A contract maker of camera toys supplies finished aircraft to a large toy brand, which reopens the price every year. The brand needs a foldable mini camera quadcopter for beginners who fly in halls, gardens and calm air, and who carry it in a small bag between flights. Folding must need no tools and leave nothing loose. The owner swaps the battery by hand and charges it away from the aircraft with the brand's micro-USB B lead. The brand's 2.4 GHz handset and phone app already exist; the app shows live video.

The aircraft lands on grass and hard floors, often clumsily. It is kept dry. Every saving in labour, and every component that can be bought from more than one source, helps in the next round of price talks.

| Need | Target or limit |
|---|---|
| Yearly volume | 50,000 |
| Factory price, with battery, without handset | US$16 at most, falling 3% a year |
| Size in flight, over the turning propellers | 360 x 300 x 65 mm at most |
| Size folded, ready for the bag | 170 x 115 x 70 mm at most |
| Flying mass | 120 g at most |
| Supply | 3.7 V, 17 W on average in flight |
| Flight time | 0.13 h (7.8 min) |
| Greatest lift | at least 1.5 times the flying weight |
| Camera view | from straight ahead to straight down, set by hand |
| Hard landing | 3 N upward at each foot, no lasting bend |
| Charging socket | micro-USB B |

**Design reasoning**

## What hover and landing ask

**1. Landing sizes the hinges; hover sizes the drive.** At the 120 g limit each rotor lifts 0.29 N. A foot takes 3 N, ten times as much, at the far end of the same arm.

**2. Large, slow rotors.** Ideal hover power is T x √(T/2ρA). At 0.29 N a 122 mm rotor needs 0.95 W, and one of half that diameter needs 1.9 W. With rotors 60% and drives 50% efficient, four take about 13 W or 25 W. Only the large rotor fits in 17 W.

**3. Brushed coreless motors with one gear stage.** Brushless motors would last longer, but each needs a three-phase controller, which the US$16 price can't carry. An 8.5 x 20 mm brushed motor needs one transistor and can be bought widely. At full load it turns near 30,000 rpm and the rotor near 7,300, so it needs a reduction of about four.

## Folding four arms that each carry a leg

**4. Rear arms flip under, then front arms swing back above them.** Legs under the pods give a wide stance and hold the belly 17.8 mm off the floor, but they make folding hard.
- Four upright hinges, stacked: each pod is a column from foot to rotor, 56 mm high. Whichever arm swings first, its pod must cross the other beam.
- Upright hinges, arms side by side: 47 mm of body plus four 20 mm beams makes 127 mm, over the 115 limit.
- Front arms forward, rear arms back: well over 200 mm long.

So each rear arm turns 180° about a level axis, and each front arm turns 130° about an upright one. The price is a fixed order, rear arms first.

**5. Arms of about 83 mm.** Folded, the pods end 79 mm behind and 73 mm ahead of the middle, so the length is 152 mm. Open, front and rear shafts stand 141 mm apart, which leaves 19 mm between the rotor discs.

## Hinges that take a clumsy landing

**6. Front hinge: a moulded post in a bracket.** The post is 5.1 mm across at its root, with a 2.4 mm screw passage. A foot's outer edge is 88 mm away: 3 x 88 = 264 N·mm, over a section modulus of 12 mm³, gives 22 MPa. ABS yields near 40. A 1.7 x 12 screw with a 6.6 mm washer seats on the post's end, so the arm stays free to turn.

**7. Rear hinge: a slotted journal trapped between deck and belly.** The 1.2 mm slot carries the motor leads along the axis, so folding only twists them. A rib on the deck, 13 mm from the axis, stops the open arm. A landing at the foot's outer edge gives 3 x 77 / 13, about 18 N there. If the body wall takes no share, the journal sees about 270 N·mm on 8.9 mm³, or 30 MPa. That makes it the more highly stressed of the two hinges.

**8. One acetal leaf per hinge holds both ends of travel.** Its strain over the ramp is 6 x 1 x 0.65 / 13.6² = 2.1%, and 0.65% at rest. The estimated 7 N at the nose holds 26 to 35 mN·m, depending on drum size and friction. A rotor's reaction is at most 5 mN·m. When the body is lifted, an open rear arm of an estimated 16 g puts about 10 mN·m on its hinge.

## Getting torque from a lying motor to an upright rotor

**9. Crown gear and pinion.** The motor lies in the beam, where air reaches it through slots above and below. An upright motor would need a taller pod. An 11-tooth pinion of module 0.3 drives a 45-tooth crown gear, 4.09 to 1.

| For each rotor | Needed | Available |
|---|---|---|
| Hover at 120 g, 5,400 rpm | 2.8 mN·m | 3.5 rated |
| 51 g of lift, 7,000 rpm | 4.8 mN·m | 5 peak |

Full lift is therefore for short climbs. The 2 mm steel shaft runs in two sintered bronze bushes, 10 mm apart between faces. A steel washer passes the lift to the upper bush. End play is 0.15 mm, against 0.585 mm of tooth engagement.

**10. Hinged blades.** Each blade swings 105° either way on a 3.1 mm pin and straightens as it spins. At 7,300 rpm a 0.55 g blade pulls 0.00055 x 0.032 x 764² = 10 N. A hexagon on the shaft drives the hub, and the lock nut seats on the hexagon's end, so it doesn't squeeze the plastic. Blades are polypropylene, which bends in a strike.

## A body built round one deck

**11. Deck between two shells.** All four hinges, the flight board and the camera sit on one ABS moulding, so their positions come from one tool. Front hinges on one shell and rear hinges on the other would add the error of the joint between them. Six screws from below clamp top shell, deck and belly.

**12. Camera behind the nose panel.** The panel is the face of the camera holder. It turns 90° on two lugs, between foam friction pads, from lens down to lens ahead. The belly starts behind it and leaves the downward view open.

**13. Power and leads.** Four motors at 1.8 A, video, lamps and logic draw about 7.6 A; the supply is limited to 8 A. One 0.85 Ah lithium polymer cell holds 3.1 Wh, and the flight uses 17 x 0.13 = 2.2 Wh. The pack slides in at the tail onto blade contacts. Front leads leave the beam beside the hinge post with a slack loop. All motor leads plug into the board.

## Making 50,000 a year

- Shells, deck, arm halves, legs, camera holder, button, hubs, battery case and lid: injection moulded ABS, with walls mostly near 1 mm and draft on ribs and bosses.
- Pinions, crown gears and detent leaves: injection moulded acetal.
- Blades: injection moulded polypropylene, in two hands. Eye lenses: injection moulded polycarbonate.
- Rotor shafts: cold-headed steel, with rolled knurl and thread.
- Flight board: four-layer FR4, all parts on top.
- Pads: die-cut foam.
- Bought: motors, bushes, washers, nuts, screws, cell with charger, camera, Wi-Fi module, lamps, switch and connectors.

The arms need eight different mouldings. Legs, gears, shafts, leaves and hubs are common to all corners.

## Assembly and service

1. Press pinions on motors, gears on shafts and bushes in the arm halves. Cement the legs on.
2. Lay motor and rotor shaft in each upper arm and close it with three screws.
3. Put the detent leaves in the deck, lay in the rear arms and trap them with the belly, which already carries the video module and the battery plug.
4. Drop in the front arms and drive their pivot screws from below.
5. Screw down the board, solder the supply leads and plug in the motors.
6. Add camera, tail lamp and button, plug in video and lamps, and close the top with six screws.
7. Fit propellers and lock nuts, weld the battery pack shut and slide it in.

To change a motor or gear, take off the propeller, the three screws of the arm and, on a front arm, the pivot screw; a new motor also means opening the body to reach its plug. Blades need two hub screws.

## Check against the brief

| Target | Verdict |
|---|---|
| 50,000 a year | Not shown: moulded and bought parts suit it, but mould cavities, cycle times and assembly hours for 200,000 arms a year have to be worked out |
| Price | Not costed. Served by brushed motors, common corner parts and widely sold components; a parts list with two sources for each, plus labour, has to be set against US$16 and the 3% yearly fall before release |
| Size in flight | Met: 322 x 263 x 56 mm, limit 360 x 300 x 65 |
| Size folded | Met: about 152 x 101 x 61 mm, limit 170 x 115 x 70, with both blades of each rotor turned back along the arm |
| No tools, nothing loose | Met: arms and blades turn by hand on hinges that keep them |
| Brand's handset and app | Not shown: their radio and video protocols must be had from the brand |
| Mass | To be tested: the budget is 105 g, but a tally of estimated pieces comes near 120 g, the limit, so shells and arm halves must be lightened |
| 3.7 V, 17 W | Voltage met; average power to be tested |
| 0.13 h | To be tested: uses about 70% of the cell at 17 W |
| Lift 1.5 times weight | To be tested: an estimated 204 g is 1.7 times 120 g |
| Camera view | Met: 90° |
| 3 N at each foot | To be tested: 22 MPa in front, about 30 at the rear, without the sharp corners at the roots of post and journal; these need radii, and the stress there a new sum |
| Micro-USB B | Met, on the pack, which unlatches by hand and charges off the aircraft |

Weak spots still open: the hinges give at about 1.8 times the landing load in front and 1.3 at the rear, so a crash can break an arm, and the brand must say whether spare arms will do or post and journal must grow; brushes wear and the bushes have no seals, so their life has to be measured; and the rotors lean an estimated 2° in hover, whose effect on trim has to be worked out.

design.py (build123d, millimetres) builds the pieces and their assembly, and ends with product, the parts list, where each made piece names the folder of its shop programs. Its other words: bodies: what moves as one, the first standing still; joins: how the copies of a body hold; joints: a tree, each at 0 in the pose drawn; after: joints that move first; holds_by: the pair that keeps a setting, or hand, or load; stops: copies that meet at the end of a range; couples: gears, screws, belts and cables; cables: drawn only; order: each copy with the way it comes from, and how far; show: about six seconds of the product at work; comes_out: pulls right out; bends: pressed aside as the other moves; limbs: a latch, tab or flap that bends as part of its piece; yearly: how many are made in a year; spec: the ratings, loads, sizes and flows of such a product; turn: leaves its place by turning; drives: what moves each axis; balances: it walks, flies, swims or balances. Part 1 of 2:

FILE: design.py
"""Foldable mini camera quadcopter: geared coreless drives, swinging front arms, flip-under rear arms."""
import math
from collections import namedtuple
from functools import cache

from build123d import *


WALL = 1.0
DRAFT, SHUT_OFF = 0.6, 3  # ribs, bosses and inner walls; notches where the mould's halves meet

# Screws for plastics: thread, head across, head high, pilot, clearance hole
Screw = namedtuple("Screw", "d head high pilot clear")
SMALL = Screw(1.4, 2.7, 1.16, 1.1, 1.6)
LARGE = Screw(1.7, 3.2, 1.41, 1.35, 2.0)
SHORT, ARM_SCREW, SHELL_SCREW, PIVOT_SCREW = 4, 5, 6, 12  # lengths
BOSS, COUNTERBORE = 3.4, 3.1  # round a small screw
PIVOT_WASHER, PIVOT_WASHER_T = 6.6, 0.5

# Body: half outlines run from the nose to the tail as (x, y, corner radius)
NOSE, TAIL, FLANK = -67, 52, 23.5
BELLY_Z, DECK_Z, SEAM_Z, ROOF_Z, CROWN_Z = 17.8, 30.5, 39, 46.5, 47.8
FLOOR_Z = DECK_Z + WALL
OUTLINE = ((13.3, NOSE, 2.2), (FLANK, -54, 3), (FLANK, 36, 40), (22.8, TAIL, 5))
ROOF_LEAN, ROOF_EDGE, SEAM_STEP = 6, 0.9, 0.15
CROWN_FOOT = ((12.6, -64.6), (19, -53), (19, 10), (17.5, 50))
CROWN_TOP = ((10.8, -61), (13.3, -56.5), (13.3, 10), (12.4, 48))
CHEVRONS, CHEVRON_FIRST, CHEVRON_PITCH, CHEVRON_SWEEP, CHEVRON_W, CHEVRON_DEPTH = 13, -55, 3.6, 14, 1.2, 0.12
CHIN = -55
HULL = ((17, CHIN, 3), (21.5, -16, 20), (17.8, 5, 20), (17.8, TAIL, 2.5))  # waisted for the folded rear arms
HULL_LEAN, HULL_BEVEL = 3, 1.2
CHIN_SLOT_X, CHIN_SLOT_W, CHIN_SLOT_Z = 6.2, 5.6, 21.2
VENTS, VENT_PITCH, VENT_SIZE, VENT_Y = 5, 4, (2, 22), -38
BAY_WINDOW = (-10.5, 10.5, -11, 44)  # cools the pack
SHELL_SCREWS = [(s * 18.4, y) for s in (1, -1) for y in (-46, 9, 44)]
SHELL_BOSS, EAR_T, WELL = 3.9, 1.2, 4.0
PEGS, PEG = [(s * 19, 14.5) for s in (1, -1)], 1.8
LATCH_EDGE = 49  # of the deck, behind which the pack's barb catches
DECK_RIBS = (-20.5, -14.4, -2)  # two tie the front hinges together, one bears the board under the button
DECK_WINDOWS = ((14.5, -52, -29), (9, -31, -21.5), (14.5, -13.5, -3.4), (14.5, -0.6, 15.5), (9, 13, 25), (10, 23, LATCH_EDGE), (15, 41, 47))  # half width, from, to
EYE_X, EYE_Z, EYE_D, EYE_FLANGE, EYE_NECK, EYE_DEEP = 8.3, 42.6, 5, 5.7, 1.4, 5.4
BUTTON_Y, BUTTON_D, BUTTON_FLANGE, BUTTON_SEAT, BUTTON_PLAY = -2, 4.5, 6.6, 45.8, 0.4
LED_D, LED_FLANGE, LED_HIGH = 3, 3.8, 5.16  # 3 mm lamp

# Arms. In an arm's own frame x runs outward through the rotor shaft, which stands at the origin; +y is aft on a right arm
Arm = namedtuple("Arm", "front side x y heading length lug root_screw bulge slot cradle")
FRONT_RIGHT = Arm(True, 1, 90, -72, -37, 83, -44, -69, -25, -29.5, -22.4)
REAR_RIGHT = Arm(False, 1, 100, 69, 32, 84.3, -54, -73, 25, -22.1, -29)
FRONT_LEFT, REAR_LEFT = FRONT_RIGHT._replace(side=-1), REAR_RIGHT._replace(side=-1)
ARMS = {"front right": FRONT_RIGHT, "front left": FRONT_LEFT, "rear right": REAR_RIGHT, "rear left": REAR_LEFT}
POD_D, POD_BOTTOM, ARM_SEAM, POD_EDGE, POD_TOP = 23, 30.5, 35.5, 45.8, 46.5
ARM_BOTTOM = ARM_SEAM - WALL
BEAM_ROOT, BEAM_TIP, SHOULDER_Z, RIDGE_Z = 20, 12, 42.3, 44.8
SLOT_L, SLOT_W, SLOT_Y = 12.2, 2.6, -2.7
LUG_D, LUG_OUT, LUG_BOTTOM = 5, 0.9, 33.2
BULGE_D, BULGE_R, BULGE_STEP, BULGE_TOP = 6.4, 10.4, 44, 45.3
ROOT_BOSS_Z = 36.9
AIR_SLOTS, AIR_SLOT, AIR_SLOT_X, AIR_SLOT_PITCH = 3, (9.2, 6), -38.5, 10.6  # under the beam, for the motor's cooling air
LEG_LOBES = ((1.5, 9.2, 7), (-2.2, 6.6, 4.6))  # x, diameter at the top, at the foot
SPIGOT, LEG_BORE = 3, 2.1  # depth; the socket is this much under a lobe's diameter

# Hinges
PIVOT_D, PIVOT_BORE, BARREL_R = 5, 5.15, 4
BRACKET_D, BRACKET_BOTTOM, BRACKET_SEAT = 9.2, 26.55, 28.9
POST_Z = BRACKET_SEAT - 0.15  # the screw's washer seats on the post's end, so the arm stays free
FRONT_FOLD, REAR_FOLD = 130, 180
FLIP_ANGLE = -59  # of the rear hinge's axis from its arm
KNUCKLE, KNUCKLE_W = (-3.7, 3.2), 7.1  # along that axis
BEARING, BEARING_R = (-10.4, -3.85), 3.7
COLLAR, COLLAR_R, WIRE_SLOT = (-13.3, -10.5), 3.6, 1.2
LEAD_WAY = 8.5  # of the rear leads in the deck; it opens into the window that their plug goes through
STOP_Y, STOP_T, STOP_L, STOP_RAMP = 11, 1.2, 3.6, 1.6  # rib under the front corner of an open rear arm's root
LEAF_L, LEAF_W, LEAF_T, LEAF_END, LEAF_SPAN, LEAF_NOSE, NOSE_W = 15, 3, 1, 0.8, 13.6, 2.9, 2  # tapered: under 0.8% of strain at rest, about 2% over a ramp
NOTCH, RAMP, PRELOAD = 0.45, 35, 0.2  # holds 35 mN m; on an open rear arm the leads' slot is the notch
FRONT_LEAF_X, FRONT_LEAF_Z = FLANK + NOTCH + PRELOAD - LEAF_NOSE, 35.6
REAR_LEAF_Z = DECK_Z + COLLAR_R - NOTCH - PRELOAD + LEAF_NOSE
WIRE_GATE_Y, WIRE_GATE_W, WIRE_GATE_Z = -23.2, 2.4, 41.2

# Rotor drive
MOTOR_D, MOTOR_L, MOTOR_SHAFT, MOTOR_STUB, MOTOR_X, MOTOR_Z = 8.5, 20, 1.0, 5, -9.6, 39
CRADLE_X = -14  # the rib over the motor's nose; each arm names the other
PAD_T, PAD_FITTED, MOTOR_PAD, MOTOR_PAD_X = 1.5, 1, (12, 4), -20  # foam tape, squeezed by a third
MOTOR_PAD_Z = MOTOR_Z - MOTOR_D / 2 - PAD_FITTED
MODULE, PINION_TEETH, GEAR_TEETH, SHIFT, BACKLASH, PRESSURE = 0.3, 11, 45, 0.3, 0.1, 20
PINION_L, PINION_COLLAR, PINION_X, PINION_PRESS = 3.2, 0.7, -8.7, 0.04
CROWN_IN, CROWN_OUT, GEAR_WEB_Z, GEAR_HUB, SPOKES = 6.45, 7.35, 35.9, 4.2, 5
SPOKE_W, SPOKE_RIB, TIP_CLEARANCE, END_PLAY = 1.4, 1.5, 0.3 * MODULE, 0.15
RATIO = GEAR_TEETH / PINION_TEETH
SHAFT_D, SHAFT_Z, SHAFT_TOP, HEX_AF, HEX_Z, THREAD_D, THREAD_PITCH = 2, 31.9, 55.5, 1.7, 48.6, 1.6, 0.35
KNURL = (35, 41)  # rolled on where the gear sits, and drawn smooth
BUSH_D, BUSH_L, BUSH_BORE, BUSH_PRESS = 5, 2, 2.04, 0.06
LOW_BUSH_Z, TOP_BUSH_Z = POD_BOTTOM + WALL, 43.5
WASHER = (2.2, 5, 0.3)  # ISO 7089 M2
GEAR_Z = (LOW_BUSH_Z + BUSH_L + END_PLAY, TOP_BUSH_Z - WASHER[2])

# Rotors: the way that each stands, and turns (1 is anticlockwise from above)
ROTORS = {"front right": (45, -1), "front left": (143, 1), "rear right": (127, 1), "rear left": (64, -1)}
ROTOR_D, PIN_X, PIN_D, PIN_HOLE = 122, 7, 3.1, 3.25
HUB_L, HUB_W, STEM_D, HUB_POST, RECESS_D = 23, 9, 5.4, 5, 5.4
STEM_Z, HUB_Z, HUB_DECK_Z, BLADE_Z, COVER_Z, RECESS_Z, HUB_TOP = 47, 49.4, 50.95, 52, 53.1, 54.4, 56
ROOT_R, ROOT_T, ROOT_PAD, BLADE_T, BLADE_SWING = 4.2, 2, 2.8, 0.8, 105
BLADE_L = ROTOR_D / 2 - PIN_X
BLADE_PLAN = ((0, 4, 0), (3.4, 4, 1.5), (7, 7.4, 6), (BLADE_L, 4, 3.4), (BLADE_L, -4.8, 3), (14.5, -9, 12), (7, -4, 4), (0, -4, 0))
PITCH_ROOT, PITCH_TIP, CAMBER_R, TWIST_Y, TWIST_RUN = 20, 12, 50, 1.5, (2, 16)  # 51 g a rotor at 7000 rpm, 3.7 V and 1.75 A
NUT_AF, NUT_T, NUT_COLLAR = 3.2, 1.3, (2.9, 0.48)  # ISO 10511 M1.6: it locks without squeezing the hub
THREAD_Z, RELIEF_D, RELIEF_W = COVER_Z, 1.1, 0.4  # the nut seats on the end of the shaft's hexagon, past the thread's relief

# Camera: the nose panel is the face of its holder
PANEL_W, PANEL_Z, PANEL_GAP, HOLDER_DEEP, HOLDER_WALL = 22.4, (30.7, 38.7), 0.25, 10.2, 1.2
TILT_Y, TILT_Z, TILT_LUG, TILT_LUG_L, TILT = NOSE + 1.9, 34.2, 1.8, 1.4, 90
STOP_TAB, STOP_TAB_W, STOP_TAB_T, FLEX_WAY = 10.6, 10, 1.3, 6.4
FRICTION_PAD, FRICTION_X, FRICTION_Y = (4, 3), PANEL_W / 2 + PAD_FITTED, 2.1
CAMERA_W, CAMERA_T, LENS_D = 8, 4, 5.8
CAMERA_Y, CAMERA_Z = NOSE + HOLDER_WALL + CAMERA_W / 2, PANEL_Z[0] + HOLDER_WALL + 0.1
WIFI_SIZE, WIFI_Y, WIFI_Z = (24, 22, 0.8), -39, 21

# Flight board and what stands on it, in the product's x and y
BOARD_SIZE, BOARD_Y, BOARD_Z, BOARD_CORNER = (30, 50, 0.8), -3, 34.2, 2
BOARD_TOP = BOARD_Z + BOARD_SIZE[2]
BOARD_SCREWS = [(s * 12.2, BOARD_Y + t * 22.2) for s in (1, -1) for t in (1, -1)]
MOTOR_PLUGS = {name: (arm.side * 11.4, -17.5 if arm.front else 11.5) for name, arm in ARMS.items()}
MOTOR_PLUG = (4.5, 5.9, 8)  # JST PH, 2 ways
VIDEO_PLUG, VIDEO_PLUG_AT = (6.75, 3.2, 5.7), (-4.5, -25)  # Molex PicoBlade, 4 ways
LAMP_PLUG, LAMP_PLUG_AT = (9.25, 3.2, 5.7), (0, 19)  # Molex PicoBlade, 6 ways
SUPPLY_PADS, AERIAL_PAD, BAROMETER_AT = ((2.6, -25), (6.6, -25)), (-13.1, -8.9), (10.5, -3)
FOAM_SIZE, FOAM_CORNER = (6, 6, 4), 1
SWITCH_W, SWITCH_BODY, SWITCH_H, SWITCH_STEM, SWITCH_TRAVEL = 6, 3.5, 7, 3.5, 0.25
SWITCH_TOP = BOARD_TOP + SWITCH_H

# Battery pack
PACK_W, PACK_FRONT, PACK_Z, PACK_WALL, PACK_PLAY = 27.8, -15, (19.6, 30.15), 0.9, 0.2
LID_Z = PACK_Z[1] - WALL
CELL_SIZE, CELL_Y = (25, 48, 7.5), -6
SOCKET_X, SOCKET_SIZE, USB_X, USB_SIZE = -4.5, (9, 5.5, 5), 6.2, (7.5, 5.5, 2.6)  # micro-USB B
BLADE_CONTACT, CONTACT_PITCH = (0.5, 4, 2.5), 4
PLUG_FLANGE, PLUG_NECK, PLUG_DEEP, BULKHEAD, CELL_BOARD = 1, 7.2, 4.5, 1.25, (23, 1)
LATCH_W, LATCH_T, LATCH_ROOT, LATCH_CATCH, LATCH_BARB, LATCH_END, LATCH_SWING = 8, 1.3, 36, LATCH_EDGE - 0.4, 0.7, 55.5, 6

ON_FLOOR = (Align.CENTER, Align.CENTER, Align.MIN)


def tan(degrees):
    return math.tan(math.radians(degrees))


def polar(r, degrees):
    return r * math.cos(math.radians(degrees)), r * math.sin(math.radians(degrees))


# Sketches

def rounded(corners):
    """A polygon through (x, y, corner radius)."""
    with BuildSketch() as sketch:
        Polygon(*[c[:2] for c in corners], align=None)
        for x, y, radius in corners:
            if radius:
                fillet(sketch.vertices().sort_by_distance((x, y, 0))[0], radius)
    return sketch.sketch


def plan(half, inset=0.0):
    """A symmetric outline from its right half."""
    with BuildSketch() as sketch:
        add(rounded([*half, *((-x, y, r) for x, y, r in half[::-1])]))
        if inset:
            offset(amount=-inset)
    return sketch.sketch


def rectangle(x0, x1, y0, y1, radius=0.0):
    (x0, x1), (y0, y1) = sorted((x0, x1)), sorted((y0, y1))
    return rounded([(x0, y0, radius), (x1, y0, radius), (x1, y1, radius), (x0, y1, radius)])


def oblong(length, width, at=(0, 0), angle=0):
    with BuildSketch() as sketch:
        with Locations(at):
            SlotOverall(length, width, rotation=angle)
    return sketch.sketch


# Features: each goes into the part that is being built

def prism(sketch, z0, z1, draft=0.0, mode=Mode.ADD, at=Location()):
    """The sketch at z0, drawn in by the draft on its way to z1."""
    for face in (at * Pos(0, 0, z0) * sketch).faces():
        way = (at * Pos(0, 0, z1)).position - (at * Pos(0, 0, z0)).position
        extrude(face if face.normal_at().dot(way) > 0 else -face, abs(z1 - z0), taper=draft, mode=mode)


def post(points, d, z0, z1, draft=DRAFT, mode=Mode.ADD):
    """Round bosses or cored holes, d across at z0 and narrower at z1."""
    tip, high = d / 2 - abs(z1 - z0) * tan(draft), abs(z1 - z0)
    with Locations(*[(x, y, min(z0, z1)) for x, y in points]):
        if draft:
            Cone(*((d / 2, tip) if z1 > z0 else (tip, d / 2)), high, align=ON_FLOOR, mode=mode)
        else:
            Cylinder(d / 2, high, align=ON_FLOOR, mode=mode)


def knob(at, d, z0, z1, draft, edge):
    """A round boss whose far edge is rounded."""
    with BuildPart() as boss:
        post([at], d, z0, z1, draft)
        fillet(boss.edges().group_by(Axis.Z)[-1 if z1 > z0 else 0], edge)
    add(boss.part)


def bore(points, d, z0, z1):
    post(points, d, z0, z1, 0, Mode.SUBTRACT)


def pilot(points, size, z0, z1):
    """The cored hole of a screw that enters at z0."""
    post(points, size.pilot + 0.06, z0, z1, mode=Mode.SUBTRACT)


def lead_in(points, d, z, way, size=0.3):
    """The chamfer at the mouth of a bore that runs from z the given way."""
    post(points, d + 2 * size, z, z + way * size * 1.5, 45, Mode.SUBTRACT)


def barrel(radius, span, at, mode=Mode.ADD, half=0):
    """A cylinder along the x axis of a frame; half keeps what lies above (1) or below (-1) that axis."""
    with BuildSketch(Plane.YZ.offset(span[0]), mode=Mode.PRIVATE) as section:
        Circle(radius)
        if half:
            split(bisect_by=Plane.XZ, keep=Keep.BOTTOM if half > 0 else Keep.TOP)
    extrude(at * section.sketch, span[1] - span[0], dir=Plane(at).x_dir, mode=mode)


def both_sides(part):
    return [part, part.mirror(Plane.YZ)]


# Frames

def arm_frame(arm):
    return Pos(arm.side * arm.x, arm.y) * Rot(0, 0, 90 + arm.side * (arm.heading - 90))


def on_arm(arm, x, y, z):
    """A point of a right arm's frame, or its mirror image on a left arm, in the product."""
    return (arm_frame(arm) * Pos(x, arm.side * y, z)).position


def flank_x(arm, y, inset=0.0):
    """Where the body's flank crosses the line y of an arm's frame."""
    c, s = polar(1, arm.heading)
    return (FLANK + inset - arm.x + y * s) / c


def half_width(arm, x):
    return (BEAM_TIP + (BEAM_ROOT - BEAM_TIP) * (x + POD_D / 2) / (POD_D / 2 - arm.length)) / 2


SWING_Y = BEAM_ROOT / 2 - BARREL_R + 0.3
SWING = (flank_x(FRONT_RIGHT, SWING_Y, BARREL_R), SWING_Y)  # the front hinge on its arm
SWING_AT = tuple(on_arm(FRONT_RIGHT, *SWING, 0))[:2]
FLIP = Pos(-REAR_RIGHT.length, 0) * Rot(0, 0, FLIP_ANGLE)  # the rear hinge on its arm: x is its axis
FLIP_AT = arm_frame(REAR_RIGHT) * FLIP
ON_AXIS = Pos(0, 0, DECK_Z)


def lug_at(arm):
    return arm.lug, -half_width(arm, arm.lug) - LUG_OUT


def arm_screws(arm):
    """x, y and the height of the seat."""
    return [(*polar(BULGE_R, arm.bulge), ARM_SEAM - 1.1), (*lug_at(arm), ARM_SEAM - 1.1), (arm.root_screw, 0, ROOT_BOSS_Z - 1.1)]


# Body

@cache
def crown(drop=0.0):
    with BuildPart() as part:
        for half, z in ((CROWN_FOOT, ROOF_Z), (CROWN_TOP, CROWN_Z)):
            with BuildSketch(Plane.XY.offset(z - drop)):
                Polygon(*half, *((-x, y) for x, y in half[::-1]), align=None)
        loft(ruled=True)
    return part.part


@cache
def top_skin(inset=0.0):
    with BuildPart() as part:
        prism(plan(OUTLINE, SEAM_STEP + inset), SEAM_Z, ROOF_Z - inset, ROOF_LEAN)
        if not inset:
            fillet(part.edges().group_by(Axis.Z)[-1], ROOF_EDGE)
        add(crown(inset))
    return part.part


EYES = [Pos(s * EYE_X, 0, EYE_Z) * Rot(0, 0, 90) for s in (1, -1)]
TAIL_LAMP = Pos(0, 0, SEAM_Z) * Rot(0, 0, 90)
TAIL_LAMP_Y = TAIL - 4.4  # behind its flange


def top_notches():
    """Ways for the front motors' leads and the tail lamp."""
    with BuildPart() as part:
        for s in (1, -1):
            prism(rectangle(s * (FLANK - 3), s * (FLANK + 1), WIRE_GATE_Y - WIRE_GATE_W / 2, WIRE_GATE_Y + WIRE_GATE_W / 2), SEAM_Z, WIRE_GATE_Z, 4)
        barrel(LED_D / 2 + 0.08, (TAIL - 3, TAIL + 20), TAIL_LAMP, half=1)
    return part.part


def make_top_shell():
    with BuildPart() as chevron:  # a shallow V in section
        reach = CROWN_TOP[1][0] + 1
        for x in (-reach, 0, reach):
            with BuildSketch(Plane.YZ.offset(x)):
                with Locations((-abs(x) * tan(CHEVRON_SWEEP), CROWN_Z)):
                    Polygon((0, -CHEVRON_DEPTH), (CHEVRON_W, CHEVRON_DEPTH), (-CHEVRON_W, CHEVRON_DEPTH), align=None)
        loft(ruled=True)
    with BuildPart() as inside:
        post(SHELL_SCREWS, SHELL_BOSS, CROWN_Z, FLOOR_Z)
        prism(rectangle(-PANEL_W / 2, PANEL_W / 2, NOSE + 0.9, TILT_Y), CROWN_Z, SEAM_Z + 0.3, DRAFT)  # seat of the lenses, and the camera's stop
        for s in (1, -1):
            x = s * (PANEL_W / 2 + PANEL_GAP)
            prism(rectangle(x, x + s * 1.25, NOSE + 1.05, TILT_Y + 0.85), CROWN_Z, TILT_Z + TILT_LUG / 2 + 0.15, DRAFT)  # keeps a camera lug down
            for y in (-38, SWING_AT[1], 18):  # locating tabs; the middle one keeps a detent leaf down
                prism(rectangle(s * (FLANK - 3), s * (FLANK - 1.1), y - 0.6, y + 0.6), CROWN_Z, FRONT_LEAF_Z + LEAF_W + 0.1 if y == SWING_AT[1] else SEAM_Z - 1.5, DRAFT)
        post([(0, BUTTON_Y)], BUTTON_FLANGE, CROWN_Z, BUTTON_SEAT)
        with BuildPart(mode=Mode.INTERSECT):
            add(top_skin(WALL / 2))
            prism(plan(OUTLINE), DECK_Z, SEAM_Z)
    with BuildPart() as part:
        add(top_skin())
        add(top_skin(WALL), mode=Mode.SUBTRACT)
        add(inside.part)
        with Locations(*[(0, CHEVRON_FIRST + k * CHEVRON_PITCH) for k in range(CHEVRONS)]):
            add(chevron.part, mode=Mode.SUBTRACT)
        pilot(SHELL_SCREWS, LARGE, FLOOR_Z, FLOOR_Z + SHELL_SCREW)
        lead_in(SHELL_SCREWS, LARGE.pilot, FLOOR_Z, 1)
        bore([(0, BUTTON_Y)], BUTTON_D + 0.3, SEAM_Z, CROWN_Z + 1)
        for eye in EYES:
            barrel(EYE_D / 2, (NOSE - 1, TILT_Y + 0.1), eye, Mode.SUBTRACT)
        add(top_notches(), mode=Mode.SUBTRACT)
    return part.part


LEAF_POCKET = (COLLAR[0] - 0.3, BEARING[0], -LEAF_L / 2 - 0.1, LEAF_L / 2 + 0.1)  # in the rear hinge's frame


def flip_bearing_room():
    with BuildPart() as part:
        barrel(PIVOT_BORE / 2, (BEARING[0], BEARING[1] + 20), FLIP_AT * ON_AXIS)
        barrel(COLLAR_R + 0.2, LEAF_POCKET[:2], FLIP_AT * ON_AXIS)
    return part.part


def make_hinge_deck():
    x, y = SWING_AT
    u0, u1, v0, v1 = LEAF_POCKET
    with BuildPart() as fittings:  # those of the right side
        prism(rectangle(PANEL_W / 2 - 1, 14.6, NOSE, TILT_Y + FRICTION_Y), FLOOR_Z, TILT_Z + 2, DRAFT)  # cheek of the camera
        prism(rectangle(FRICTION_X, FRICTION_X + 1.2, TILT_Y + 1.5, TILT_Y + FRICTION_Y + FRICTION_PAD[1] + 0.3), FLOOR_Z, TILT_Z + 1.6, DRAFT)  # backs a friction pad
        prism(rectangle(FRONT_LEAF_X - 1.1, FLANK, y - LEAF_L / 2 - 1.2, y + LEAF_L / 2 + 1.2), FLOOR_Z, FRONT_LEAF_Z + LEAF_W - 0.2, DRAFT)
        prism(rectangle(FRONT_LEAF_X - 2, FLANK - 1, y - LEAF_SPAN / 2, y + LEAF_SPAN / 2), SEAM_Z, FLOOR_Z, DRAFT, Mode.SUBTRACT)
        prism(rectangle(u0 - 1.1, u1 + 1.1, v0 - 1.1, v1 + 1.1), FLOOR_Z, REAR_LEAF_Z + WALL, DRAFT, at=FLIP_AT)  # hood of the rear detent
        with BuildPart(mode=Mode.INTERSECT):
            prism(plan(OUTLINE, WALL / 2), DECK_Z, SEAM_Z)
        barrel(BEARING_R, BEARING, FLIP_AT * ON_AXIS, half=1)
        prism(rounded([(FLANK - 0.6, y - BRACKET_D / 2, 0), (x + BRACKET_D / 2, y - BRACKET_D / 2, BRACKET_D / 2 - 0.1),
                       (x + BRACKET_D / 2, y + BRACKET_D / 2, BRACKET_D / 2 - 0.1), (FLANK - 0.6, y + BRACKET_D / 2, 0)]), DECK_Z, ARM_BOTTOM - 0.05, DRAFT)
        post([SWING_AT], BRACKET_D, DECK_Z, BRACKET_BOTTOM)  # its skirt stops the folded rear arm
        with BuildPart() as stop:  # bears the open rear arm's lift; the folding front arm rides up its ramp
            prism(rectangle(FLANK - 0.6, FLANK + STOP_L, STOP_Y - STOP_T / 2, STOP_Y + STOP_T / 2), DECK_Z, ARM_BOTTOM, DRAFT)
            chamfer(stop.edges().group_by(Axis.Z)[-1].sort_by(Axis.X)[-1], STOP_RAMP)
    with BuildPart() as rooms:  # those of the right side
        add(flip_bearing_room())
        prism(rectangle(u0 - 0.05, u1 + 0.05, v0 - 0.05, v1 + 0.05), DECK_Z, REAR_LEAF_Z, DRAFT, at=FLIP_AT)
        prism(rectangle(u0 + 0.05, u1 - 0.05, -LEAF_SPAN / 2, LEAF_SPAN / 2), REAR_LEAF_Z, REAR_LEAF_Z + 1.5, at=FLIP_AT)
        prism(rectangle(u0 - LEAD_WAY, u0 + 0.5, -1, 1), REAR_LEAF_Z + 1.5, DECK_Z - 0.5, DRAFT, at=FLIP_AT)  # way for the leads
        prism(rectangle(FRONT_LEAF_X, FRONT_LEAF_X + LEAF_T + 0.15, y - LEAF_L / 2 - 0.1, y + LEAF_L / 2 + 0.1), FRONT_LEAF_Z, SEAM_Z + 1)
        prism(rectangle(FLANK - 2, FLANK + 1, y - NOSE_W / 2 - 0.35, y + NOSE_W / 2 + 0.35), SEAM_Z, FRONT_LEAF_Z - 0.1, 3)
        post([SWING_AT], PIVOT_BORE - 0.03, DECK_Z, BRACKET_SEAT, 0)
        post([SWING_AT], PIVOT_BORE - 0.03, DECK_Z, ARM_BOTTOM, -DRAFT)
        post([SWING_AT], PIVOT_BORE + 0.7, ARM_BOTTOM, ARM_BOTTOM - 0.5, 45)
        post([SWING_AT], PIVOT_WASHER + 0.5, BRACKET_BOTTOM, BRACKET_SEAT)
        prism(rectangle(0, PANEL_W / 2 + PANEL_GAP, NOSE - 1, CHIN - 0.3), DECK_Z, SEAM_Z + 1, -DRAFT)
        prism(rectangle(PANEL_W / 2, PANEL_W / 2 + TILT_LUG_L + 0.3, TILT_Y - TILT_LUG / 2 - 0.08, TILT_Y + TILT_LUG / 2 + 0.08), TILT_Z - TILT_LUG / 2, SEAM_Z + 1, -DRAFT)
    with BuildPart() as part:
        prism(plan(OUTLINE), DECK_Z, SEAM_Z, DRAFT)
        prism(plan(OUTLINE, WALL + 0.1), SEAM_Z, FLOOR_Z, DRAFT, Mode.SUBTRACT)
        for half, y0, y1 in DECK_WINDOWS:
            prism(rectangle(-half, half, y0, y1, 1.5), DECK_Z, FLOOR_Z, mode=Mode.SUBTRACT)
        add(both_sides(fittings.part))
        post(BOARD_SCREWS, BOSS + 0.2, FLOOR_Z, BOARD_Z)
        for rib in DECK_RIBS:
            prism(rectangle(0.6 - FLANK, FLANK - 0.6, rib - 0.6, rib + 0.6), FLOOR_Z, BOARD_Z - 0.15, DRAFT)
        for s in (1, -1):  # the camera's other stop
            prism(rectangle(s * FLEX_WAY / 2, s * (STOP_TAB_W / 2 + 1), CHIN - 0.2, CHIN + 1.4), FLOOR_Z, TILT_Z - STOP_TAB_T)
        prism(rectangle(-0.6, 0.6, LATCH_EDGE + 0.2, TAIL - 0.6), FLOOR_Z, SEAM_Z - LED_D / 2 + 0.3, DRAFT)  # under the tail lamp
        add(both_sides(rooms.part), mode=Mode.SUBTRACT)
        pilot(BOARD_SCREWS, SMALL, BOARD_Z, DECK_Z)
        bore(SHELL_SCREWS, LARGE.clear, DECK_Z, FLOOR_Z)
        bore(PEGS, PEG + 0.1, DECK_Z, FLOOR_Z)
        barrel(LED_D / 2 + 0.08, (LATCH_EDGE, TAIL + 1), TAIL_LAMP, Mode.SUBTRACT)
    return part.part


@cache
def belly_skin(inset=0.0):
    with BuildPart() as part:
        prism(plan(HULL, inset), DECK_Z, BELLY_Z + inset, HULL_LEAN)
        chamfer(part.edges().group_by(Axis.Z)[0], HULL_BEVEL - 0.6 * inset)
    return part.part


BAY_END = PACK_FRONT - PLUG_FLANGE - 0.1
CONTACT_Z = LID_Z - SOCKET_SIZE[2] / 2
RAIL_X, RUNNER_Z = PACK_W / 2 + PACK_PLAY, PACK_Z[0] - 0.05


def belly_notches():
    with BuildPart() as part:
        prism(rectangle(-RAIL_X, RAIL_X, TAIL - 2.5, TAIL + 1), RUNNER_Z, DECK_Z + 1, -SHUT_OFF)  # mouth of the battery bay
        prism(rectangle(SOCKET_X - PLUG_NECK / 2 - 0.08, SOCKET_X + PLUG_NECK / 2 + 0.08, BAY_END - 2, BAY_END + 1), CONTACT_Z - SOCKET_SIZE[2] / 2, DECK_Z + 1, -DRAFT)
        for x in (CHIN_SLOT_X, -CHIN_SLOT_X):
            prism(rectangle(x - CHIN_SLOT_W / 2, x + CHIN_SLOT_W / 2, CHIN - 1, CHIN + 2.5), CHIN_SLOT_Z, DECK_Z + 1, -SHUT_OFF)
    return part.part


def make_belly_shell():
    floor = BELLY_Z + WALL
    with BuildPart() as bearing:  # the lower half of the right rear hinge
        barrel(BEARING_R, BEARING, FLIP_AT * ON_AXIS, half=-1)
        barrel(COLLAR_R + 0.2 + WALL, (LEAF_POCKET[0] - WALL, LEAF_POCKET[1] + WALL), FLIP_AT * ON_AXIS, half=-1)
        add(belly_skin(WALL / 2), mode=Mode.SUBTRACT)
    with BuildPart() as inside:
        post(SHELL_SCREWS, WELL + 2 * WALL + 0.3, BELLY_Z, DECK_Z)
        for s in (1, -1):
            for y0, y1 in ((BAY_END + 2, 3), (15, 38)):
                prism(rectangle(s * RAIL_X, s * (RAIL_X + WALL), y0, y1), BELLY_Z, RUNNER_Z + 2.5, DRAFT)
            prism(rectangle(s * 11.6, s * 12.6, BAY_END - 0.5, TAIL), BELLY_Z, RUNNER_Z)
            prism(rectangle(s * 10.3, s * 11.5, WIFI_Y - WIFI_SIZE[1] / 2, WIFI_Y + WIFI_SIZE[1] / 2), BELLY_Z, WIFI_Z)
        prism(rectangle(-FLANK, FLANK, BAY_END - BULKHEAD, BAY_END), BELLY_Z, DECK_Z, DRAFT)
        add(belly_skin(WALL / 2), mode=Mode.INTERSECT)
    with BuildPart() as part:
        add(belly_skin())
        add(belly_skin(WALL), mode=Mode.SUBTRACT)
        add(inside.part)
        add(both_sides(bearing.part))
        add(both_sides(flip_bearing_room()), mode=Mode.SUBTRACT)
        post(SHELL_SCREWS, WELL + 0.2, BELLY_Z, DECK_Z - EAR_T, mode=Mode.SUBTRACT)
        post(SHELL_SCREWS, WELL + 1.6, DECK_Z, DECK_Z - EAR_T, 0)
        for x, y in PEGS:
            prism(oblong(8, 4.4, (x, y - 2), 90), DECK_Z, DECK_Z - EAR_T)
        post(PEGS, PEG, DECK_Z, FLOOR_Z + 0.3, 0)
        chamfer(part.edges().group_by(Axis.Z)[-1], 0.3)
        bore(SHELL_SCREWS, LARGE.clear, DECK_Z - EAR_T, DECK_Z)
        add(belly_notches(), mode=Mode.SUBTRACT)
        prism(rectangle(*BAY_WINDOW, 3), BELLY_Z, floor, mode=Mode.SUBTRACT)
        for k in range(VENTS):
            prism(oblong(*VENT_SIZE[::-1], ((k - VENTS // 2) * VENT_PITCH, VENT_Y), 90), BELLY_Z, floor, mode=Mode.SUBTRACT)
    return part.part


def make_eye_lens():
    """Along z, its face at z = 0; the lamp is glued into its back."""
    with BuildPart() as part:
        Cylinder(EYE_D / 2 - 0.05, EYE_NECK, align=ON_FLOOR)
        chamfer(part.edges().group_by(Axis.Z)[0], 0.3)
        post([(0, 0)], EYE_FLANGE, EYE_NECK, EYE_NECK + WALL, 0)
        post([(0, 0)], EYE_D + 0.3, EYE_NECK + WALL, EYE_DEEP)
        bore([(0, 0)], LED_D + 0.1, WALL, EYE_DEEP)
        lead_in([(0, 0)], LED_D + 0.1, EYE_DEEP, -1, 0.2)
    return part.part


def make_button():
    """Stands on the switch at z = 0."""
    top, flange = CROWN_Z + SWITCH_TRAVEL - SWITCH_TOP, BUTTON_SEAT - BUTTON_PLAY - SWITCH_TOP
    with BuildPart() as part:
        post([(0, 0)], BUTTON_D, flange, top, 0)
        fillet(part.edges().group_by(Axis.Z)[-1], 0.4)
        post([(0, 0)], BUTTON_FLANGE - 0.4, flange, flange - WALL, 0)
        post([(0, 0)], BUTTON_D - 0.2, flange - WALL, 0)
        post([(0, 0)], BUTTON_D - 2.2, 0, top - WALL, mode=Mode.SUBTRACT)
    return part.part


def make_camera_holder():
    """About its hinge, which is the x axis. The panel faces -y and the lens looks down."""
    face, (low, high) = NOSE - TILT_Y, (z - TILT_Z for z in PANEL_Z)
    back, along_y = face + HOLDER_DEEP, Location(Plane((0, 0, 0), x_dir=(-1, 0, 0), z_dir=(0, 1, 0)))
    with BuildPart() as part:
        outline = rectangle(-PANEL_W / 2, PANEL_W / 2, low, high)
        prism(outline, 0, face, DRAFT, at=along_y)
        prism(outline, 0, back, DRAFT, at=along_y)
        fillet(part.edges().group_by(Axis.Y)[0].sort_by(Axis.Z)[-1], 0.6)
        prism(rectangle(HOLDER_WALL - PANEL_W / 2, PANEL_W / 2 - HOLDER_WALL, low + HOLDER_WALL, high - HOLDER_WALL), back, face + HOLDER_WALL, DRAFT, Mode.SUBTRACT, along_y)
        for s in (1, -1):
            prism(rectangle(s * (CAMERA_W / 2 + 0.05), s * (CAMERA_W / 2 + 0.1 + HOLDER_WALL), low + 0.5, high - 0.5), face + HOLDER_WALL, back - 1, DRAFT, at=along_y)
            barrel(TILT_LUG / 2, sorted((s * (PANEL_W / 2 - 0.5), s * (PANEL_W / 2 + TILT_LUG_L))), Location())
        prism(rectangle(-STOP_TAB_W / 2, STOP_TAB_W / 2, high - 0.5, STOP_TAB), 0, STOP_TAB_T, at=along_y)
        prism(rectangle(-FLEX_WAY / 2, FLEX_WAY / 2, high - 2, high + 1), STOP_TAB_T + 1.2, back + 1, -DRAFT, Mode.SUBTRACT, along_y)  # way for the flexible tail
        centre, mouth = CAMERA_Y - TILT_Y, LENS_D / 2 + 0.1
        prism(rounded([(-mouth, centre - mouth, mouth - 0.2), (mouth, centre - mouth, mouth - 0.2), (mouth + 0.4, back + 1, 0), (-mouth - 0.4, back + 1, 0)]), low - 1, low + 2, mode=Mode.SUBTRACT)
    return part.part


def make_detent_leaf():
    """Its back lies on y = 0, and its nose points to +y."""
    side = LEAF_NOSE - NOSE_W / 2 * tan(RAMP)
    with BuildPart() as part:
        with BuildSketch():
            Polygon((-LEAF_L / 2, 0), (LEAF_L / 2, 0), (LEAF_L / 2, LEAF_END), (NOSE_W / 2, LEAF_T), (NOSE_W / 2, side), (0, LEAF_NOSE),
                    (-NOSE_W / 2, side), (-NOSE_W / 2, LEAF_T), (-LEAF_L / 2, LEAF_END), align=None)
        extrude(amount=LEAF_W / 2, both=True)
    return part.part


def notch_sketch(radius, at=(0, 0), angle=0):
    """The V that a leaf's nose drops into, on a drum of that radius."""
    deep = 3 * NOTCH
    return Pos(*at) * Rot(0, 0, angle) * rounded([(radius - NOTCH, 0, 0), (radius - NOTCH + deep, -deep / tan(RAMP), 0), (radius - NOTCH + deep, deep / tan(RAMP), 0)])


# Arms

def root_limit(arm, inset=0.0):
    """What lies outside the body's flank; on a front arm its aft corner is the hinge's barrel."""
    reach, aft, rise = BEAM_ROOT, BEAM_ROOT, 0
    if arm.front:
        rise = half_width(arm, 1) - half_width(arm, 0)
        aft = SWING[1] + BARREL_R - inset
    y = aft + rise * (flank_x(arm, aft, inset) - SWING[0])
    return rounded([(flank_x(arm, -reach, inset), -reach, 0), (reach, -reach, 0), (reach, aft + rise * (reach - SWING[0]), 0),
                    (flank_x(arm, y, inset), y, (BARREL_R - inset) * arm.front)])


@cache
def arm_skin(arm, inset=0.0):
    """Beam and pod above the seam."""
    with BuildPart() as part:
        for x in (-arm.length - 14, 3 - POD_D / 2):
            half, shoulder = half_width(arm, x) - inset, SHOULDER_Z - 0.72 * inset
            with BuildSketch(Plane.YZ.offset(x)):
                add(rounded([(-half, ARM_SEAM, 0), (half, ARM_SEAM, 0), (half - 0.15, shoulder, 1.4 - inset), (0, RIDGE_Z - 1.06 * inset, 4 - inset), (0.15 - half, shoulder, 1.4 - inset)]))
        loft(ruled=True)
        prism(root_limit(arm, inset), ARM_SEAM, POD_TOP, DRAFT, Mode.INTERSECT)
        with BuildSketch(Plane.XZ):
            r = POD_D / 2 - inset
            add(rounded([(0, ARM_SEAM, 0), (r, ARM_SEAM, 0), (r - 0.3, POD_EDGE - inset, 1.6 - inset), (4, POD_TOP - inset, 0), (0, POD_TOP - inset, 0)]))
        revolve(axis=Axis.Z)
    return part.part


def bush_seat(z, way):
    """A press seat whose mouth is at z."""
    bore([(0, 0)], BUSH_D - BUSH_PRESS, z, z + way * BUSH_L)
    lead_in([(0, 0)], BUSH_D - BUSH_PRESS, z, way)


MOTOR_AXIS = Pos(0, 0, MOTOR_Z)


def root_gate():
    """Where the leads leave a front arm."""
    with BuildPart() as part:
        prism(rectangle(FLANK - 1, FLANK + 1.8, WIRE_GATE_Y - WIRE_GATE_W / 2 - 0.2, WIRE_GATE_Y + WIRE_GATE_W / 2 + 0.2), ARM_SEAM, WIRE_GATE_Z, 3, at=arm_frame(FRONT_RIGHT).inverse())
    return part.part


@cache
def upper_arm(arm):
    bulge, lug, root = [s[:2] for s in arm_screws(arm)]
    with BuildPart() as room:
        add(arm_skin(arm, WALL))
        post([bulge], BOSS + 0.2, POD_TOP, ARM_SEAM - 1, mode=Mode.SUBTRACT)
        post([root], BOSS + 0.2, POD_TOP, ROOT_BOSS_Z, mode=Mode.SUBTRACT)
        post([(0, 0)], BUSH_D + 2.2, POD_TOP, TOP_BUSH_Z, mode=Mode.SUBTRACT)
        for x in (CRADLE_X, arm.cradle):
            prism(rectangle(x - 0.55, x + 0.55, -BEAM_TIP, BEAM_TIP), POD_TOP, MOTOR_Z - 1.5, DRAFT, Mode.SUBTRACT)
        for x0, x1 in ((CRADLE_X, MOTOR_X + 1.1), (MOTOR_X - MOTOR_L - 1.2, arm.cradle)):  # end stops of the motor
            prism(rectangle(x0, x1, -0.6, 0.6), POD_TOP, MOTOR_Z + 2.4, DRAFT, Mode.SUBTRACT)
        barrel(MOTOR_D / 2 - 0.03, (MOTOR_X - MOTOR_L - 0.05, MOTOR_X + 0.05), MOTOR_AXIS, half=1)
        prism(rectangle(MOTOR_X - MOTOR_L - 0.05, MOTOR_X + 0.05, 0.03 - MOTOR_D / 2, MOTOR_D / 2 - 0.03), MOTOR_Z, MOTOR_Z - 2, -SHUT_OFF)
        if arm.front:
            post([SWING], PIVOT_D + 0.5, ARM_SEAM - 1, POD_TOP, -DRAFT, Mode.SUBTRACT)
            with BuildSketch(mode=Mode.PRIVATE) as brace:
                SlotCenterPoint((Vector(SWING) + Vector(root)) / 2, root, 1.1)
            prism(brace.sketch, POD_TOP, ROOT_BOSS_Z + 0.3, DRAFT, Mode.SUBTRACT)
            prism(rounded([(SWING[0] + 1.5, SWING[1], 0), (SWING[0] + 1.5, BEAM_ROOT, 0), (SWING[0] - 12, BEAM_ROOT, 0), (SWING[0] - 4, SWING[1] - 4.5, 0)]), ARM_SEAM - 1, POD_TOP, -DRAFT, Mode.SUBTRACT)
    with BuildPart() as part:
        add(arm_skin(arm))
        knob(lug, LUG_D, ARM_SEAM, SHOULDER_Z, 1, 1.2)
        knob(bulge, BULGE_D, ARM_SEAM, BULGE_STEP, 1, 0.2)
        knob(bulge, BULGE_D - 0.9, BULGE_STEP, BULGE_TOP, 1, 1.1)
        if arm.front:
            knob(SWING, 2 * BARREL_R - 0.1, ARM_SEAM, SEAM_Z + 0.5, DRAFT, 0.6)  # gives the folded notch its full depth
        add(room.part, mode=Mode.SUBTRACT)
        prism(oblong(SLOT_L, SLOT_W, (arm.slot, SLOT_Y)), MOTOR_Z + 1, POD_TOP, mode=Mode.SUBTRACT)
        bush_seat(TOP_BUSH_Z, 1)
        bore([(0, 0)], SHAFT_D + 0.6, TOP_BUSH_Z, POD_TOP + 1)
        for x, y, seat in arm_screws(arm):
            pilot([(x, y)], SMALL, ARM_SEAM, seat + ARM_SCREW + 0.7)
        if arm.front:  # hinge post, detent notches and the leads' way
            post([SWING], PIVOT_D + 0.1, ARM_SEAM, POST_Z)
            chamfer(part.edges().group_by(Axis.Z)[0], 0.3)
            post([SWING], LARGE.clear + 0.5, POST_Z, POST_Z + PIVOT_SCREW - SHORT, mode=Mode.SUBTRACT)
            pilot([SWING], LARGE, POST_Z + PIVOT_SCREW - SHORT, POST_Z + PIVOT_SCREW + 0.6)
            for angle in (0, FRONT_FOLD):
                prism(notch_sketch(BARREL_R, SWING, 180 - arm.heading - angle), ARM_SEAM, POD_TOP, -DRAFT, Mode.SUBTRACT)
            add(root_gate(), mode=Mode.SUBTRACT)
    return part.part


def leg_section(under):
    with BuildSketch() as sketch:
        for x, d, _ in LEG_LOBES:
            with Locations((x, 0)):
                Circle((d - under) / 2)
    return sketch.sketch


JOURNAL_WINDOW = (COLLAR[0] - 1, KNUCKLE[0] + 0.2, -PIVOT_D / 2 - 0.1, PIVOT_D / 2 + 0.1)
JOURNAL_SLOT = (COLLAR[0] - 1, 0, -WIRE_SLOT / 2, WIRE_SLOT / 2)


@cache
def lower_arm(arm):
    bulge, lug, root = [s[:2] for s in arm_screws(arm)]
    edge = lambda x, inset=0.0: half_width(arm, x) - inset
    tail, motor_end = -arm.length - 14, MOTOR_X - MOTOR_L
    with BuildPart() as part:
        prism(rounded([(tail, -edge(tail), 0), (-5, -edge(-5), 0), (-5, edge(-5), 0), (tail, edge(tail), 0)]), ARM_SEAM, ARM_BOTTOM)
        prism(root_limit(arm), ARM_SEAM, ARM_BOTTOM, mode=Mode.INTERSECT)
        knob((0, 0), POD_D, ARM_SEAM, POD_BOTTOM, 1.5, 0.7)
        knob(bulge, BULGE_D, ARM_SEAM, POD_BOTTOM, 1.5, 0.4)
        post([lug], LUG_D, ARM_SEAM, LUG_BOTTOM, 1)
        prism(rectangle(motor_end - 2, 2.6 - POD_D / 2, -4.2, 4.2, 1.5), ARM_BOTTOM, MOTOR_PAD_Z - WALL, 30)  # blister under the motor
        with BuildPart(mode=Mode.SUBTRACT):
            post([(0, 0)], POD_D - 2 * WALL, ARM_SEAM, LOW_BUSH_Z, 1.5)
            post([bulge], COUNTERBORE + 2 * WALL, POD_BOTTOM, ARM_SEAM, mode=Mode.SUBTRACT)
        for angle in (-100, 100, -1.6 * arm.bulge):  # tabs that centre the cap on the cup
            prism(rectangle(POD_D / 2 - 2.3, POD_D / 2 - WALL - 0.03, -0.6, 0.6), POD_BOTTOM + 0.5, ARM_SEAM + 1.2, DRAFT, at=Rot(0, 0, angle))
            prism(rectangle(POD_D / 2 - 1.6, POD_D / 2 - 0.6, -0.5, 0.5), LOW_BUSH_Z - 0.2, ARM_SEAM, DRAFT, at=Rot(0, 0, angle))
        for s in (1, -1):  # lips inside the beam
            a, b = arm.root_screw - 2, motor_end - 3
            prism(rounded([(a, s * edge(a, 1.1), 0), (b, s * edge(b, 1.1), 0), (b, s * edge(b, 2), 0), (a, s * edge(a, 2), 0)]), ARM_SEAM, ARM_SEAM + 0.8)
        prism(rectangle(motor_end - 0.3, 2 - POD_D / 2, -2.8, 2.8), ARM_SEAM, MOTOR_PAD_Z, 3, Mode.SUBTRACT)  # bed of the motor's pad
        for k in range(AIR_SLOTS):
            prism(oblong(*AIR_SLOT, (AIR_SLOT_X - k * AIR_SLOT_PITCH, 0)), ARM_SEAM, ARM_BOTTOM, mode=Mode.SUBTRACT)
        post([(0, 0)], BUSH_D + 2.2, LOW_BUSH_Z, LOW_BUSH_Z + BUSH_L)
        bush_seat(LOW_BUSH_Z + BUSH_L, -1)
        prism(leg_section(LEG_BORE + 0.1), POD_BOTTOM, POD_BOTTOM - SPIGOT + 0.2)
        prism(leg_section(LEG_BORE + 2 * WALL), POD_BOTTOM, POD_BOTTOM - SPIGOT, mode=Mode.SUBTRACT)
        post([root], COUNTERBORE + 2 * WALL, ARM_SEAM, ROOT_BOSS_Z)
        for x, y, seat in arm_screws(arm):
            post([(x, y)], COUNTERBORE, POD_BOTTOM, seat, mode=Mode.SUBTRACT)
            bore([(x, y)], SMALL.clear, seat, ROOT_BOSS_Z)
        if arm.front:
            bore([SWING], PIVOT_D + 0.2, ARM_BOTTOM, ARM_SEAM)
        else:
            with BuildPart() as knuckle:
                prism(rectangle(*KNUCKLE, -KNUCKLE_W / 2, KNUCKLE_W / 2), ARM_BOTTOM, DECK_Z - 3.5, DRAFT, at=FLIP)
                fillet(knuckle.edges().group_by(Axis.Z)[0].filter_by(Axis((0, 0, 0), Plane(FLIP).x_dir)), 3.2)
            prism(rectangle(*JOURNAL_WINDOW), DECK_Z, ARM_SEAM + 1, -SHUT_OFF, Mode.SUBTRACT, FLIP)  # journal, collar and the leads' slot
            barrel(PIVOT_D / 2, (COLLAR[1], KNUCKLE[0] + 0.5), FLIP * ON_AXIS)
            barrel(COLLAR_R, COLLAR, FLIP * ON_AXIS)
            prism(rectangle(KNUCKLE[0] + 1.3, KNUCKLE[1] - WALL, -2.5, 2.5, 0.5), ARM_SEAM, DECK_Z - 1.1, 1, Mode.SUBTRACT, FLIP)
            prism(rectangle(*JOURNAL_SLOT), DECK_Z - 1, ARM_SEAM + 1, -DRAFT, Mode.SUBTRACT, FLIP)
            prism(notch_sketch(COLLAR_R, angle=-90), COLLAR[0] - 1, COLLAR[1] + 0.05, mode=Mode.SUBTRACT, at=FLIP * ON_AXIS * Location(Plane.YZ))
    return part.part


def mirrored(right):
    with BuildPart() as part:
        add(right)
        mirror(about=Plane.XZ, mode=Mode.REPLACE)
    return part.part


def make_upper_arm_front_right():
    return upper_arm(FRONT_RIGHT)


def make_upper_arm_front_left():
    return mirrored(upper_arm(FRONT_RIGHT))


def make_upper_arm_rear_right():
    return upper_arm(REAR_RIGHT)


def make_upper_arm_rear_left():
    return mirrored(upper_arm(REAR_RIGHT))


def make_lower_arm_front_right():
    return lower_arm(FRONT_RIGHT)


def make_lower_arm_front_left():
    return mirrored(lower_arm(FRONT_RIGHT))


def make_lower_arm_rear_right():
    return lower_arm(REAR_RIGHT)


def make_lower_arm_rear_left():
    return mirrored(lower_arm(REAR_RIGHT))


def make_leg():
    with BuildPart() as part:
        tapers = [math.degrees(math.atan((top - foot) / 2 / POD_BOTTOM)) for _, top, foot in LEG_LOBES]
        for (x, top, _), taper, edge in zip(LEG_LOBES, tapers, (0.7, 0.4)):
            knob((x, 0), top, POD_BOTTOM, 0, taper, edge)
        prism(leg_section(LEG_BORE), POD_BOTTOM, POD_BOTTOM - SPIGOT, mode=Mode.SUBTRACT)
        for (x, top, _), taper in zip(LEG_LOBES, tapers):
            post([(x, 0)], top - LEG_BORE - 0.1, POD_BOTTOM - SPIGOT, 1.2, taper, Mode.SUBTRACT)
            lead_in([(x, 0)], top - LEG_BORE, POD_BOTTOM, -1)
    return part.part


# Rotor drive

PINION_R = MODULE * PINION_TEETH / 2
PINION_TIP, PINION_ROOT = PINION_R + MODULE * (1 + SHIFT), PINION_R - MODULE * (1.25 - SHIFT)
PINION_BASE = polar(PINION_R, PRESSURE)[0]


def tooth_angle(r):
    """Half of a pinion tooth at that radius, in radians."""
    involute = lambda a: math.tan(a) - a
    return (math.pi / 2 + 2 * SHIFT * tan(PRESSURE)) / PINION_TEETH + involute(math.radians(PRESSURE)) - involute(math.acos(min(PINION_BASE / r, 1)))

def make_pinion():
    flank = [polar(r, math.degrees(tooth_angle(r))) for r in (PINION_BASE + (PINION_TIP - PINION_BASE) * k / 4 for k in range(5))]
    with BuildSketch() as tooth:
        with BuildLine():
            Spline(*flank)
            Polyline(flank[0], polar(PINION_ROOT - 0.1, math.degrees(tooth_angle(PINION_BASE))), (PINION_ROOT - 0.2, 0))
            mirror(about=Plane.XZ)
            ThreePointArc(flank[-1], (PINION_TIP, 0), (flank[-1][0], -flank[-1][1]))
        make_face()
    with BuildPart() as part:
        with BuildSketch(Plane.XY.offset(PINION_COLLAR)):
            Circle(PINION_ROOT)
            with PolarLocations(0, PINION_TEETH):
                add(tooth.sketch)
        extrude(amount=PINION_L - PINION_COLLAR)
        post([(0, 0)], 2 * PINION_TIP + 0.1, 0, PINION_COLLAR)  # takes the gate, and hoops the press fit
        bore([(0, 0)], MOTOR_SHAFT - PINION_PRESS, 0, PINION_L)
        lead_in([(0, 0)], MOTOR_SHAFT - PINION_PRESS, 0, 1, 0.2)
    return part.part


def make_crown_gear():
    """A face gear: at each radius its teeth are the rack that rolls on the pinion there. z = 0 is the pinion's axis."""
    root, web = -PINION_TIP - MODULE / 2, GEAR_WEB_Z - MOTOR_Z
    with BuildPart() as tooth:
        for r in (CROWN_IN, (CROWN_IN + CROWN_OUT) / 2, CROWN_OUT):
            rolling = r / RATIO
            tip = -max(PINION_ROOT + TIP_CLEARANCE, PINION_BASE ** 2 / rolling)  # lower at the inner end, to clear the pinion's flanks
            slope = math.tan(math.acos(PINION_BASE / rolling))
            half = lambda z: math.pi * r / GEAR_TEETH - rolling * tooth_angle(rolling) - BACKLASH / 2 - (z + rolling) * slope
            with BuildSketch(Plane.YZ.offset(r)):
                Polygon((-half(root - 0.05), root - 0.05), (half(root - 0.05), root - 0.05), (half(tip), tip), (-half(tip), tip), align=None)
        loft(ruled=True)
    with BuildPart() as rib:  # under a spoke: it holds the rim up against the pinion
        with BuildSketch(Plane.XZ):
            Polygon((SHAFT_D / 2 + 0.5, web), (SHAFT_D / 2 + 0.5, web - SPOKE_RIB), (CROWN_OUT, web), align=None)
        extrude(amount=SPOKE_W / 2, both=True)
    with BuildPart() as part:
        with BuildSketch(Plane.XY.offset(web)):
            Circle(CROWN_OUT + 0.15)
            Circle(CROWN_IN - 0.4, mode=Mode.SUBTRACT)
        extrude(amount=root - web)
        with BuildSketch(Plane.XY.offset(web)):
            with PolarLocations(CROWN_IN / 2 + 0.5, SPOKES):
                Rectangle(CROWN_IN - 1, SPOKE_W)
        extrude(amount=0.85)
        with PolarLocations(0, SPOKES):
            add(rib.part)
        with PolarLocations(0, GEAR_TEETH):
            add(tooth.part)
        for z in GEAR_Z:
            post([(0, 0)], GEAR_HUB, web, z - MOTOR_Z)
        bore([(0, 0)], SHAFT_D - 0.06, GEAR_Z[0] - MOTOR_Z, GEAR_Z[1] - MOTOR_Z)
        lead_in([(0, 0)], SHAFT_D - 0.06, GEAR_Z[1] - MOTOR_Z, -1)
    return part.part


def hexagon(across_flats):
    with BuildSketch() as sketch:
        RegularPolygon(across_flats / 2, 6, major_radius=False)
    return sketch.sketch


def make_rotor_shaft():
    with BuildPart() as part:
        Cylinder(SHAFT_D / 2, HEX_Z - SHAFT_Z, align=ON_FLOOR)
        chamfer(part.edges().group_by(Axis.Z)[0], 0.3)
        prism(hexagon(HEX_AF), HEX_Z - SHAFT_Z, THREAD_Z - SHAFT_Z)
        post([(0, 0)], RELIEF_D, THREAD_Z - SHAFT_Z, THREAD_Z + RELIEF_W - SHAFT_Z, 0)
        post([(0, 0)], THREAD_D, THREAD_Z + RELIEF_W - SHAFT_Z, SHAFT_TOP - SHAFT_Z, 0)
    return part.part


# Rotors; z = 0 is the middle of the blade roots

def make_hub_base():
    stem, under, deck, cover = (z - BLADE_Z for z in (STEM_Z, HUB_Z, HUB_DECK_Z, COVER_Z))
    pins = [(PIN_X, 0), (-PIN_X, 0)]
    with BuildPart() as part:
        prism(oblong(HUB_L - 0.4, HUB_W - 0.4), deck, under)
        fillet(part.edges().group_by(Axis.Z)[0], 0.9)
        post([(0, 0)], STEM_D, under, stem, 1)
        fillet(part.edges().group_by(Axis.Z)[0], 0.4)
        post([(0, 0)], HUB_POST, deck, cover)
        post(pins, PIN_D, deck, cover + 0.3, 0)
        pilot(pins, SMALL, cover + 0.3, deck)
        bore(pins, SMALL.pilot, deck, under)
        bore([(0, 0)], SHAFT_D + 0.1, stem, HEX_Z - BLADE_Z)
        lead_in([(0, 0)], SHAFT_D + 0.1, stem, 1)
        prism(hexagon(HEX_AF + 0.04), stem, cover, mode=Mode.SUBTRACT)
    return part.part


def make_hub_cover():
    under, seat, top = (z - BLADE_Z for z in (COVER_Z, RECESS_Z, HUB_TOP))
    pins = [(PIN_X, 0), (-PIN_X, 0)]
    with BuildPart() as part:
        prism(oblong(HUB_L, HUB_W), under, top, 2)
        fillet(part.edges().group_by(Axis.Z)[-1], 0.5)
        prism(oblong(HUB_L - 2.3, HUB_W - 2.3), top, top - 0.4, mode=Mode.SUBTRACT)
        post(pins, RECESS_D, top, seat, 2, Mode.SUBTRACT)
        post([(0, 0)], RECESS_D + 0.2, top, under, mode=Mode.SUBTRACT)  # takes the nut and its driver
        bore(pins, PIN_D + 0.1, under, under + 0.3)
        bore(pins, SMALL.clear, under, seat)
    return part.part


def blade_sheet(low, high, margin=4):
    """What lies between two heights above the blade's twisted, cambered mean surface. The leading edge is at +y."""
    with BuildPart() as part:
        reach = 10 + margin
        for x in range(-4 - margin, round(BLADE_L) + margin + 3, 4):
            t = min(max((x - TWIST_RUN[0]) / (TWIST_RUN[1] - TWIST_RUN[0]), 0), 1)
            pitch = PITCH_ROOT + (PITCH_TIP - PITCH_ROOT) * (x - TWIST_RUN[1]) / (BLADE_L - TWIST_RUN[1])
            mean = [(y, t * t * (3 - 2 * t) * ((y - TWIST_Y) * tan(pitch) - y * y / (2 * CAMBER_R))) for y in (-reach, 0, reach)]
            with BuildSketch(Plane.YZ.offset(x)):
                with BuildLine():
                    below, above = (Spline(*[(y, z + lift) for y, z in mean]) for lift in (low, high))
                    Line(below @ 0, above @ 0)
                    Line(below @ 1, above @ 1)
                make_face()
        loft()
    return part.part


@cache
def make_blade_a():
    """For the rotors that turn anticlockwise; its pivot is the z axis."""
    with BuildPart() as part:
        add(blade_sheet(-BLADE_T / 2, BLADE_T / 2))
        prism(rounded(BLADE_PLAN), -8, 8, mode=Mode.INTERSECT)
        prism(oblong(2 * ROOT_R + ROOT_PAD, 2 * ROOT_R, (ROOT_PAD / 2, 0)), -ROOT_T / 2, ROOT_T / 2)
        bore([(0, 0)], PIN_HOLE, -ROOT_T, ROOT_T)
    return part.part


def make_blade_b():
    return mirrored(make_blade_a())


# Battery pack

def pack_outline(inset=0.0):
    return rectangle(inset - PACK_W / 2, PACK_W / 2 - inset, PACK_FRONT + inset, TAIL - inset, 1.6 - inset)


def case_notches():
    with BuildPart() as part:
        for x, (w, _, h) in ((SOCKET_X, SOCKET_SIZE), (USB_X, USB_SIZE)):
            prism(rectangle(x - w / 2 - 0.05, x + w / 2 + 0.05, PACK_FRONT - 1, PACK_FRONT + 2), LID_Z - h, LID_Z + 1, -SHUT_OFF)
        prism(rectangle(-LATCH_W / 2 - 0.3, LATCH_W / 2 + 0.3, TAIL - 2, TAIL + 1), LID_Z - 2.05, LID_Z + 1, -SHUT_OFF)  # its floor stops the latch
    return part.part


def make_battery_case():
    floor = PACK_Z[0] + PACK_WALL
    with BuildPart() as part:
        prism(pack_outline(), LID_Z, PACK_Z[0], DRAFT)
        fillet(part.edges().group_by(Axis.Z)[0], 0.6)
        prism(pack_outline(PACK_WALL), LID_Z, floor, DRAFT, Mode.SUBTRACT)
        end = CELL_Y + CELL_SIZE[1] + 0.5
        prism(rectangle(-9, 9, end, end + WALL), floor, floor + 3, DRAFT)
        for s in (1, -1):  # slots that take the plug's push and pull off the cell
            for y in (PACK_FRONT + SOCKET_SIZE[1] - 0.08 - WALL, PACK_FRONT + SOCKET_SIZE[1] + CELL_BOARD[1] + 0.08):
                prism(rectangle(s * (CELL_BOARD[0] / 2 - 1.2), s * (PACK_W / 2 - 0.5), y - 0.05, y + WALL + 0.05), floor, CONTACT_Z - 0.5, DRAFT)
        add(case_notches(), mode=Mode.SUBTRACT)
    return part.part


def make_battery_lid():
    top = PACK_Z[1]
    with BuildPart() as part:
        prism(pack_outline(), LID_Z, top)
        for s in (1, -1):
            lip = PACK_W / 2 - PACK_WALL - 0.06
            prism(rectangle(s * lip, s * (lip - WALL), PACK_FRONT + 2, CELL_Y - 1), LID_Z, LID_Z - 0.8)
            prism(rectangle(s * lip, s * (lip - WALL), CELL_Y + CELL_SIZE[1] + 1, TAIL - 2), LID_Z, LID_Z - 0.8)
            prism(rectangle(s * LATCH_W / 2, s * (LATCH_W / 2 + 1.1), LATCH_ROOT, TAIL + 1, 0.5), LID_Z, top, mode=Mode.SUBTRACT)
        with BuildSketch(Plane.YZ):  # barb with its lead-in, and the thumb ridge
            Polygon((LATCH_ROOT - 4, LID_Z), (LATCH_ROOT - 2, top - LATCH_T), (LATCH_END, top - LATCH_T), (LATCH_END, top + 0.8), (LATCH_END - 1.2, top + 0.8), (LATCH_END - 2, top), (LATCH_CATCH, top),
                    (LATCH_CATCH, DECK_Z + LATCH_BARB), (LATCH_CATCH - 0.5, DECK_Z + LATCH_BARB), (LATCH_CATCH - 2.6, top), (LATCH_ROOT - 4, top), align=None)
        extrude(amount=LATCH_W / 2, both=True)
    return part.part
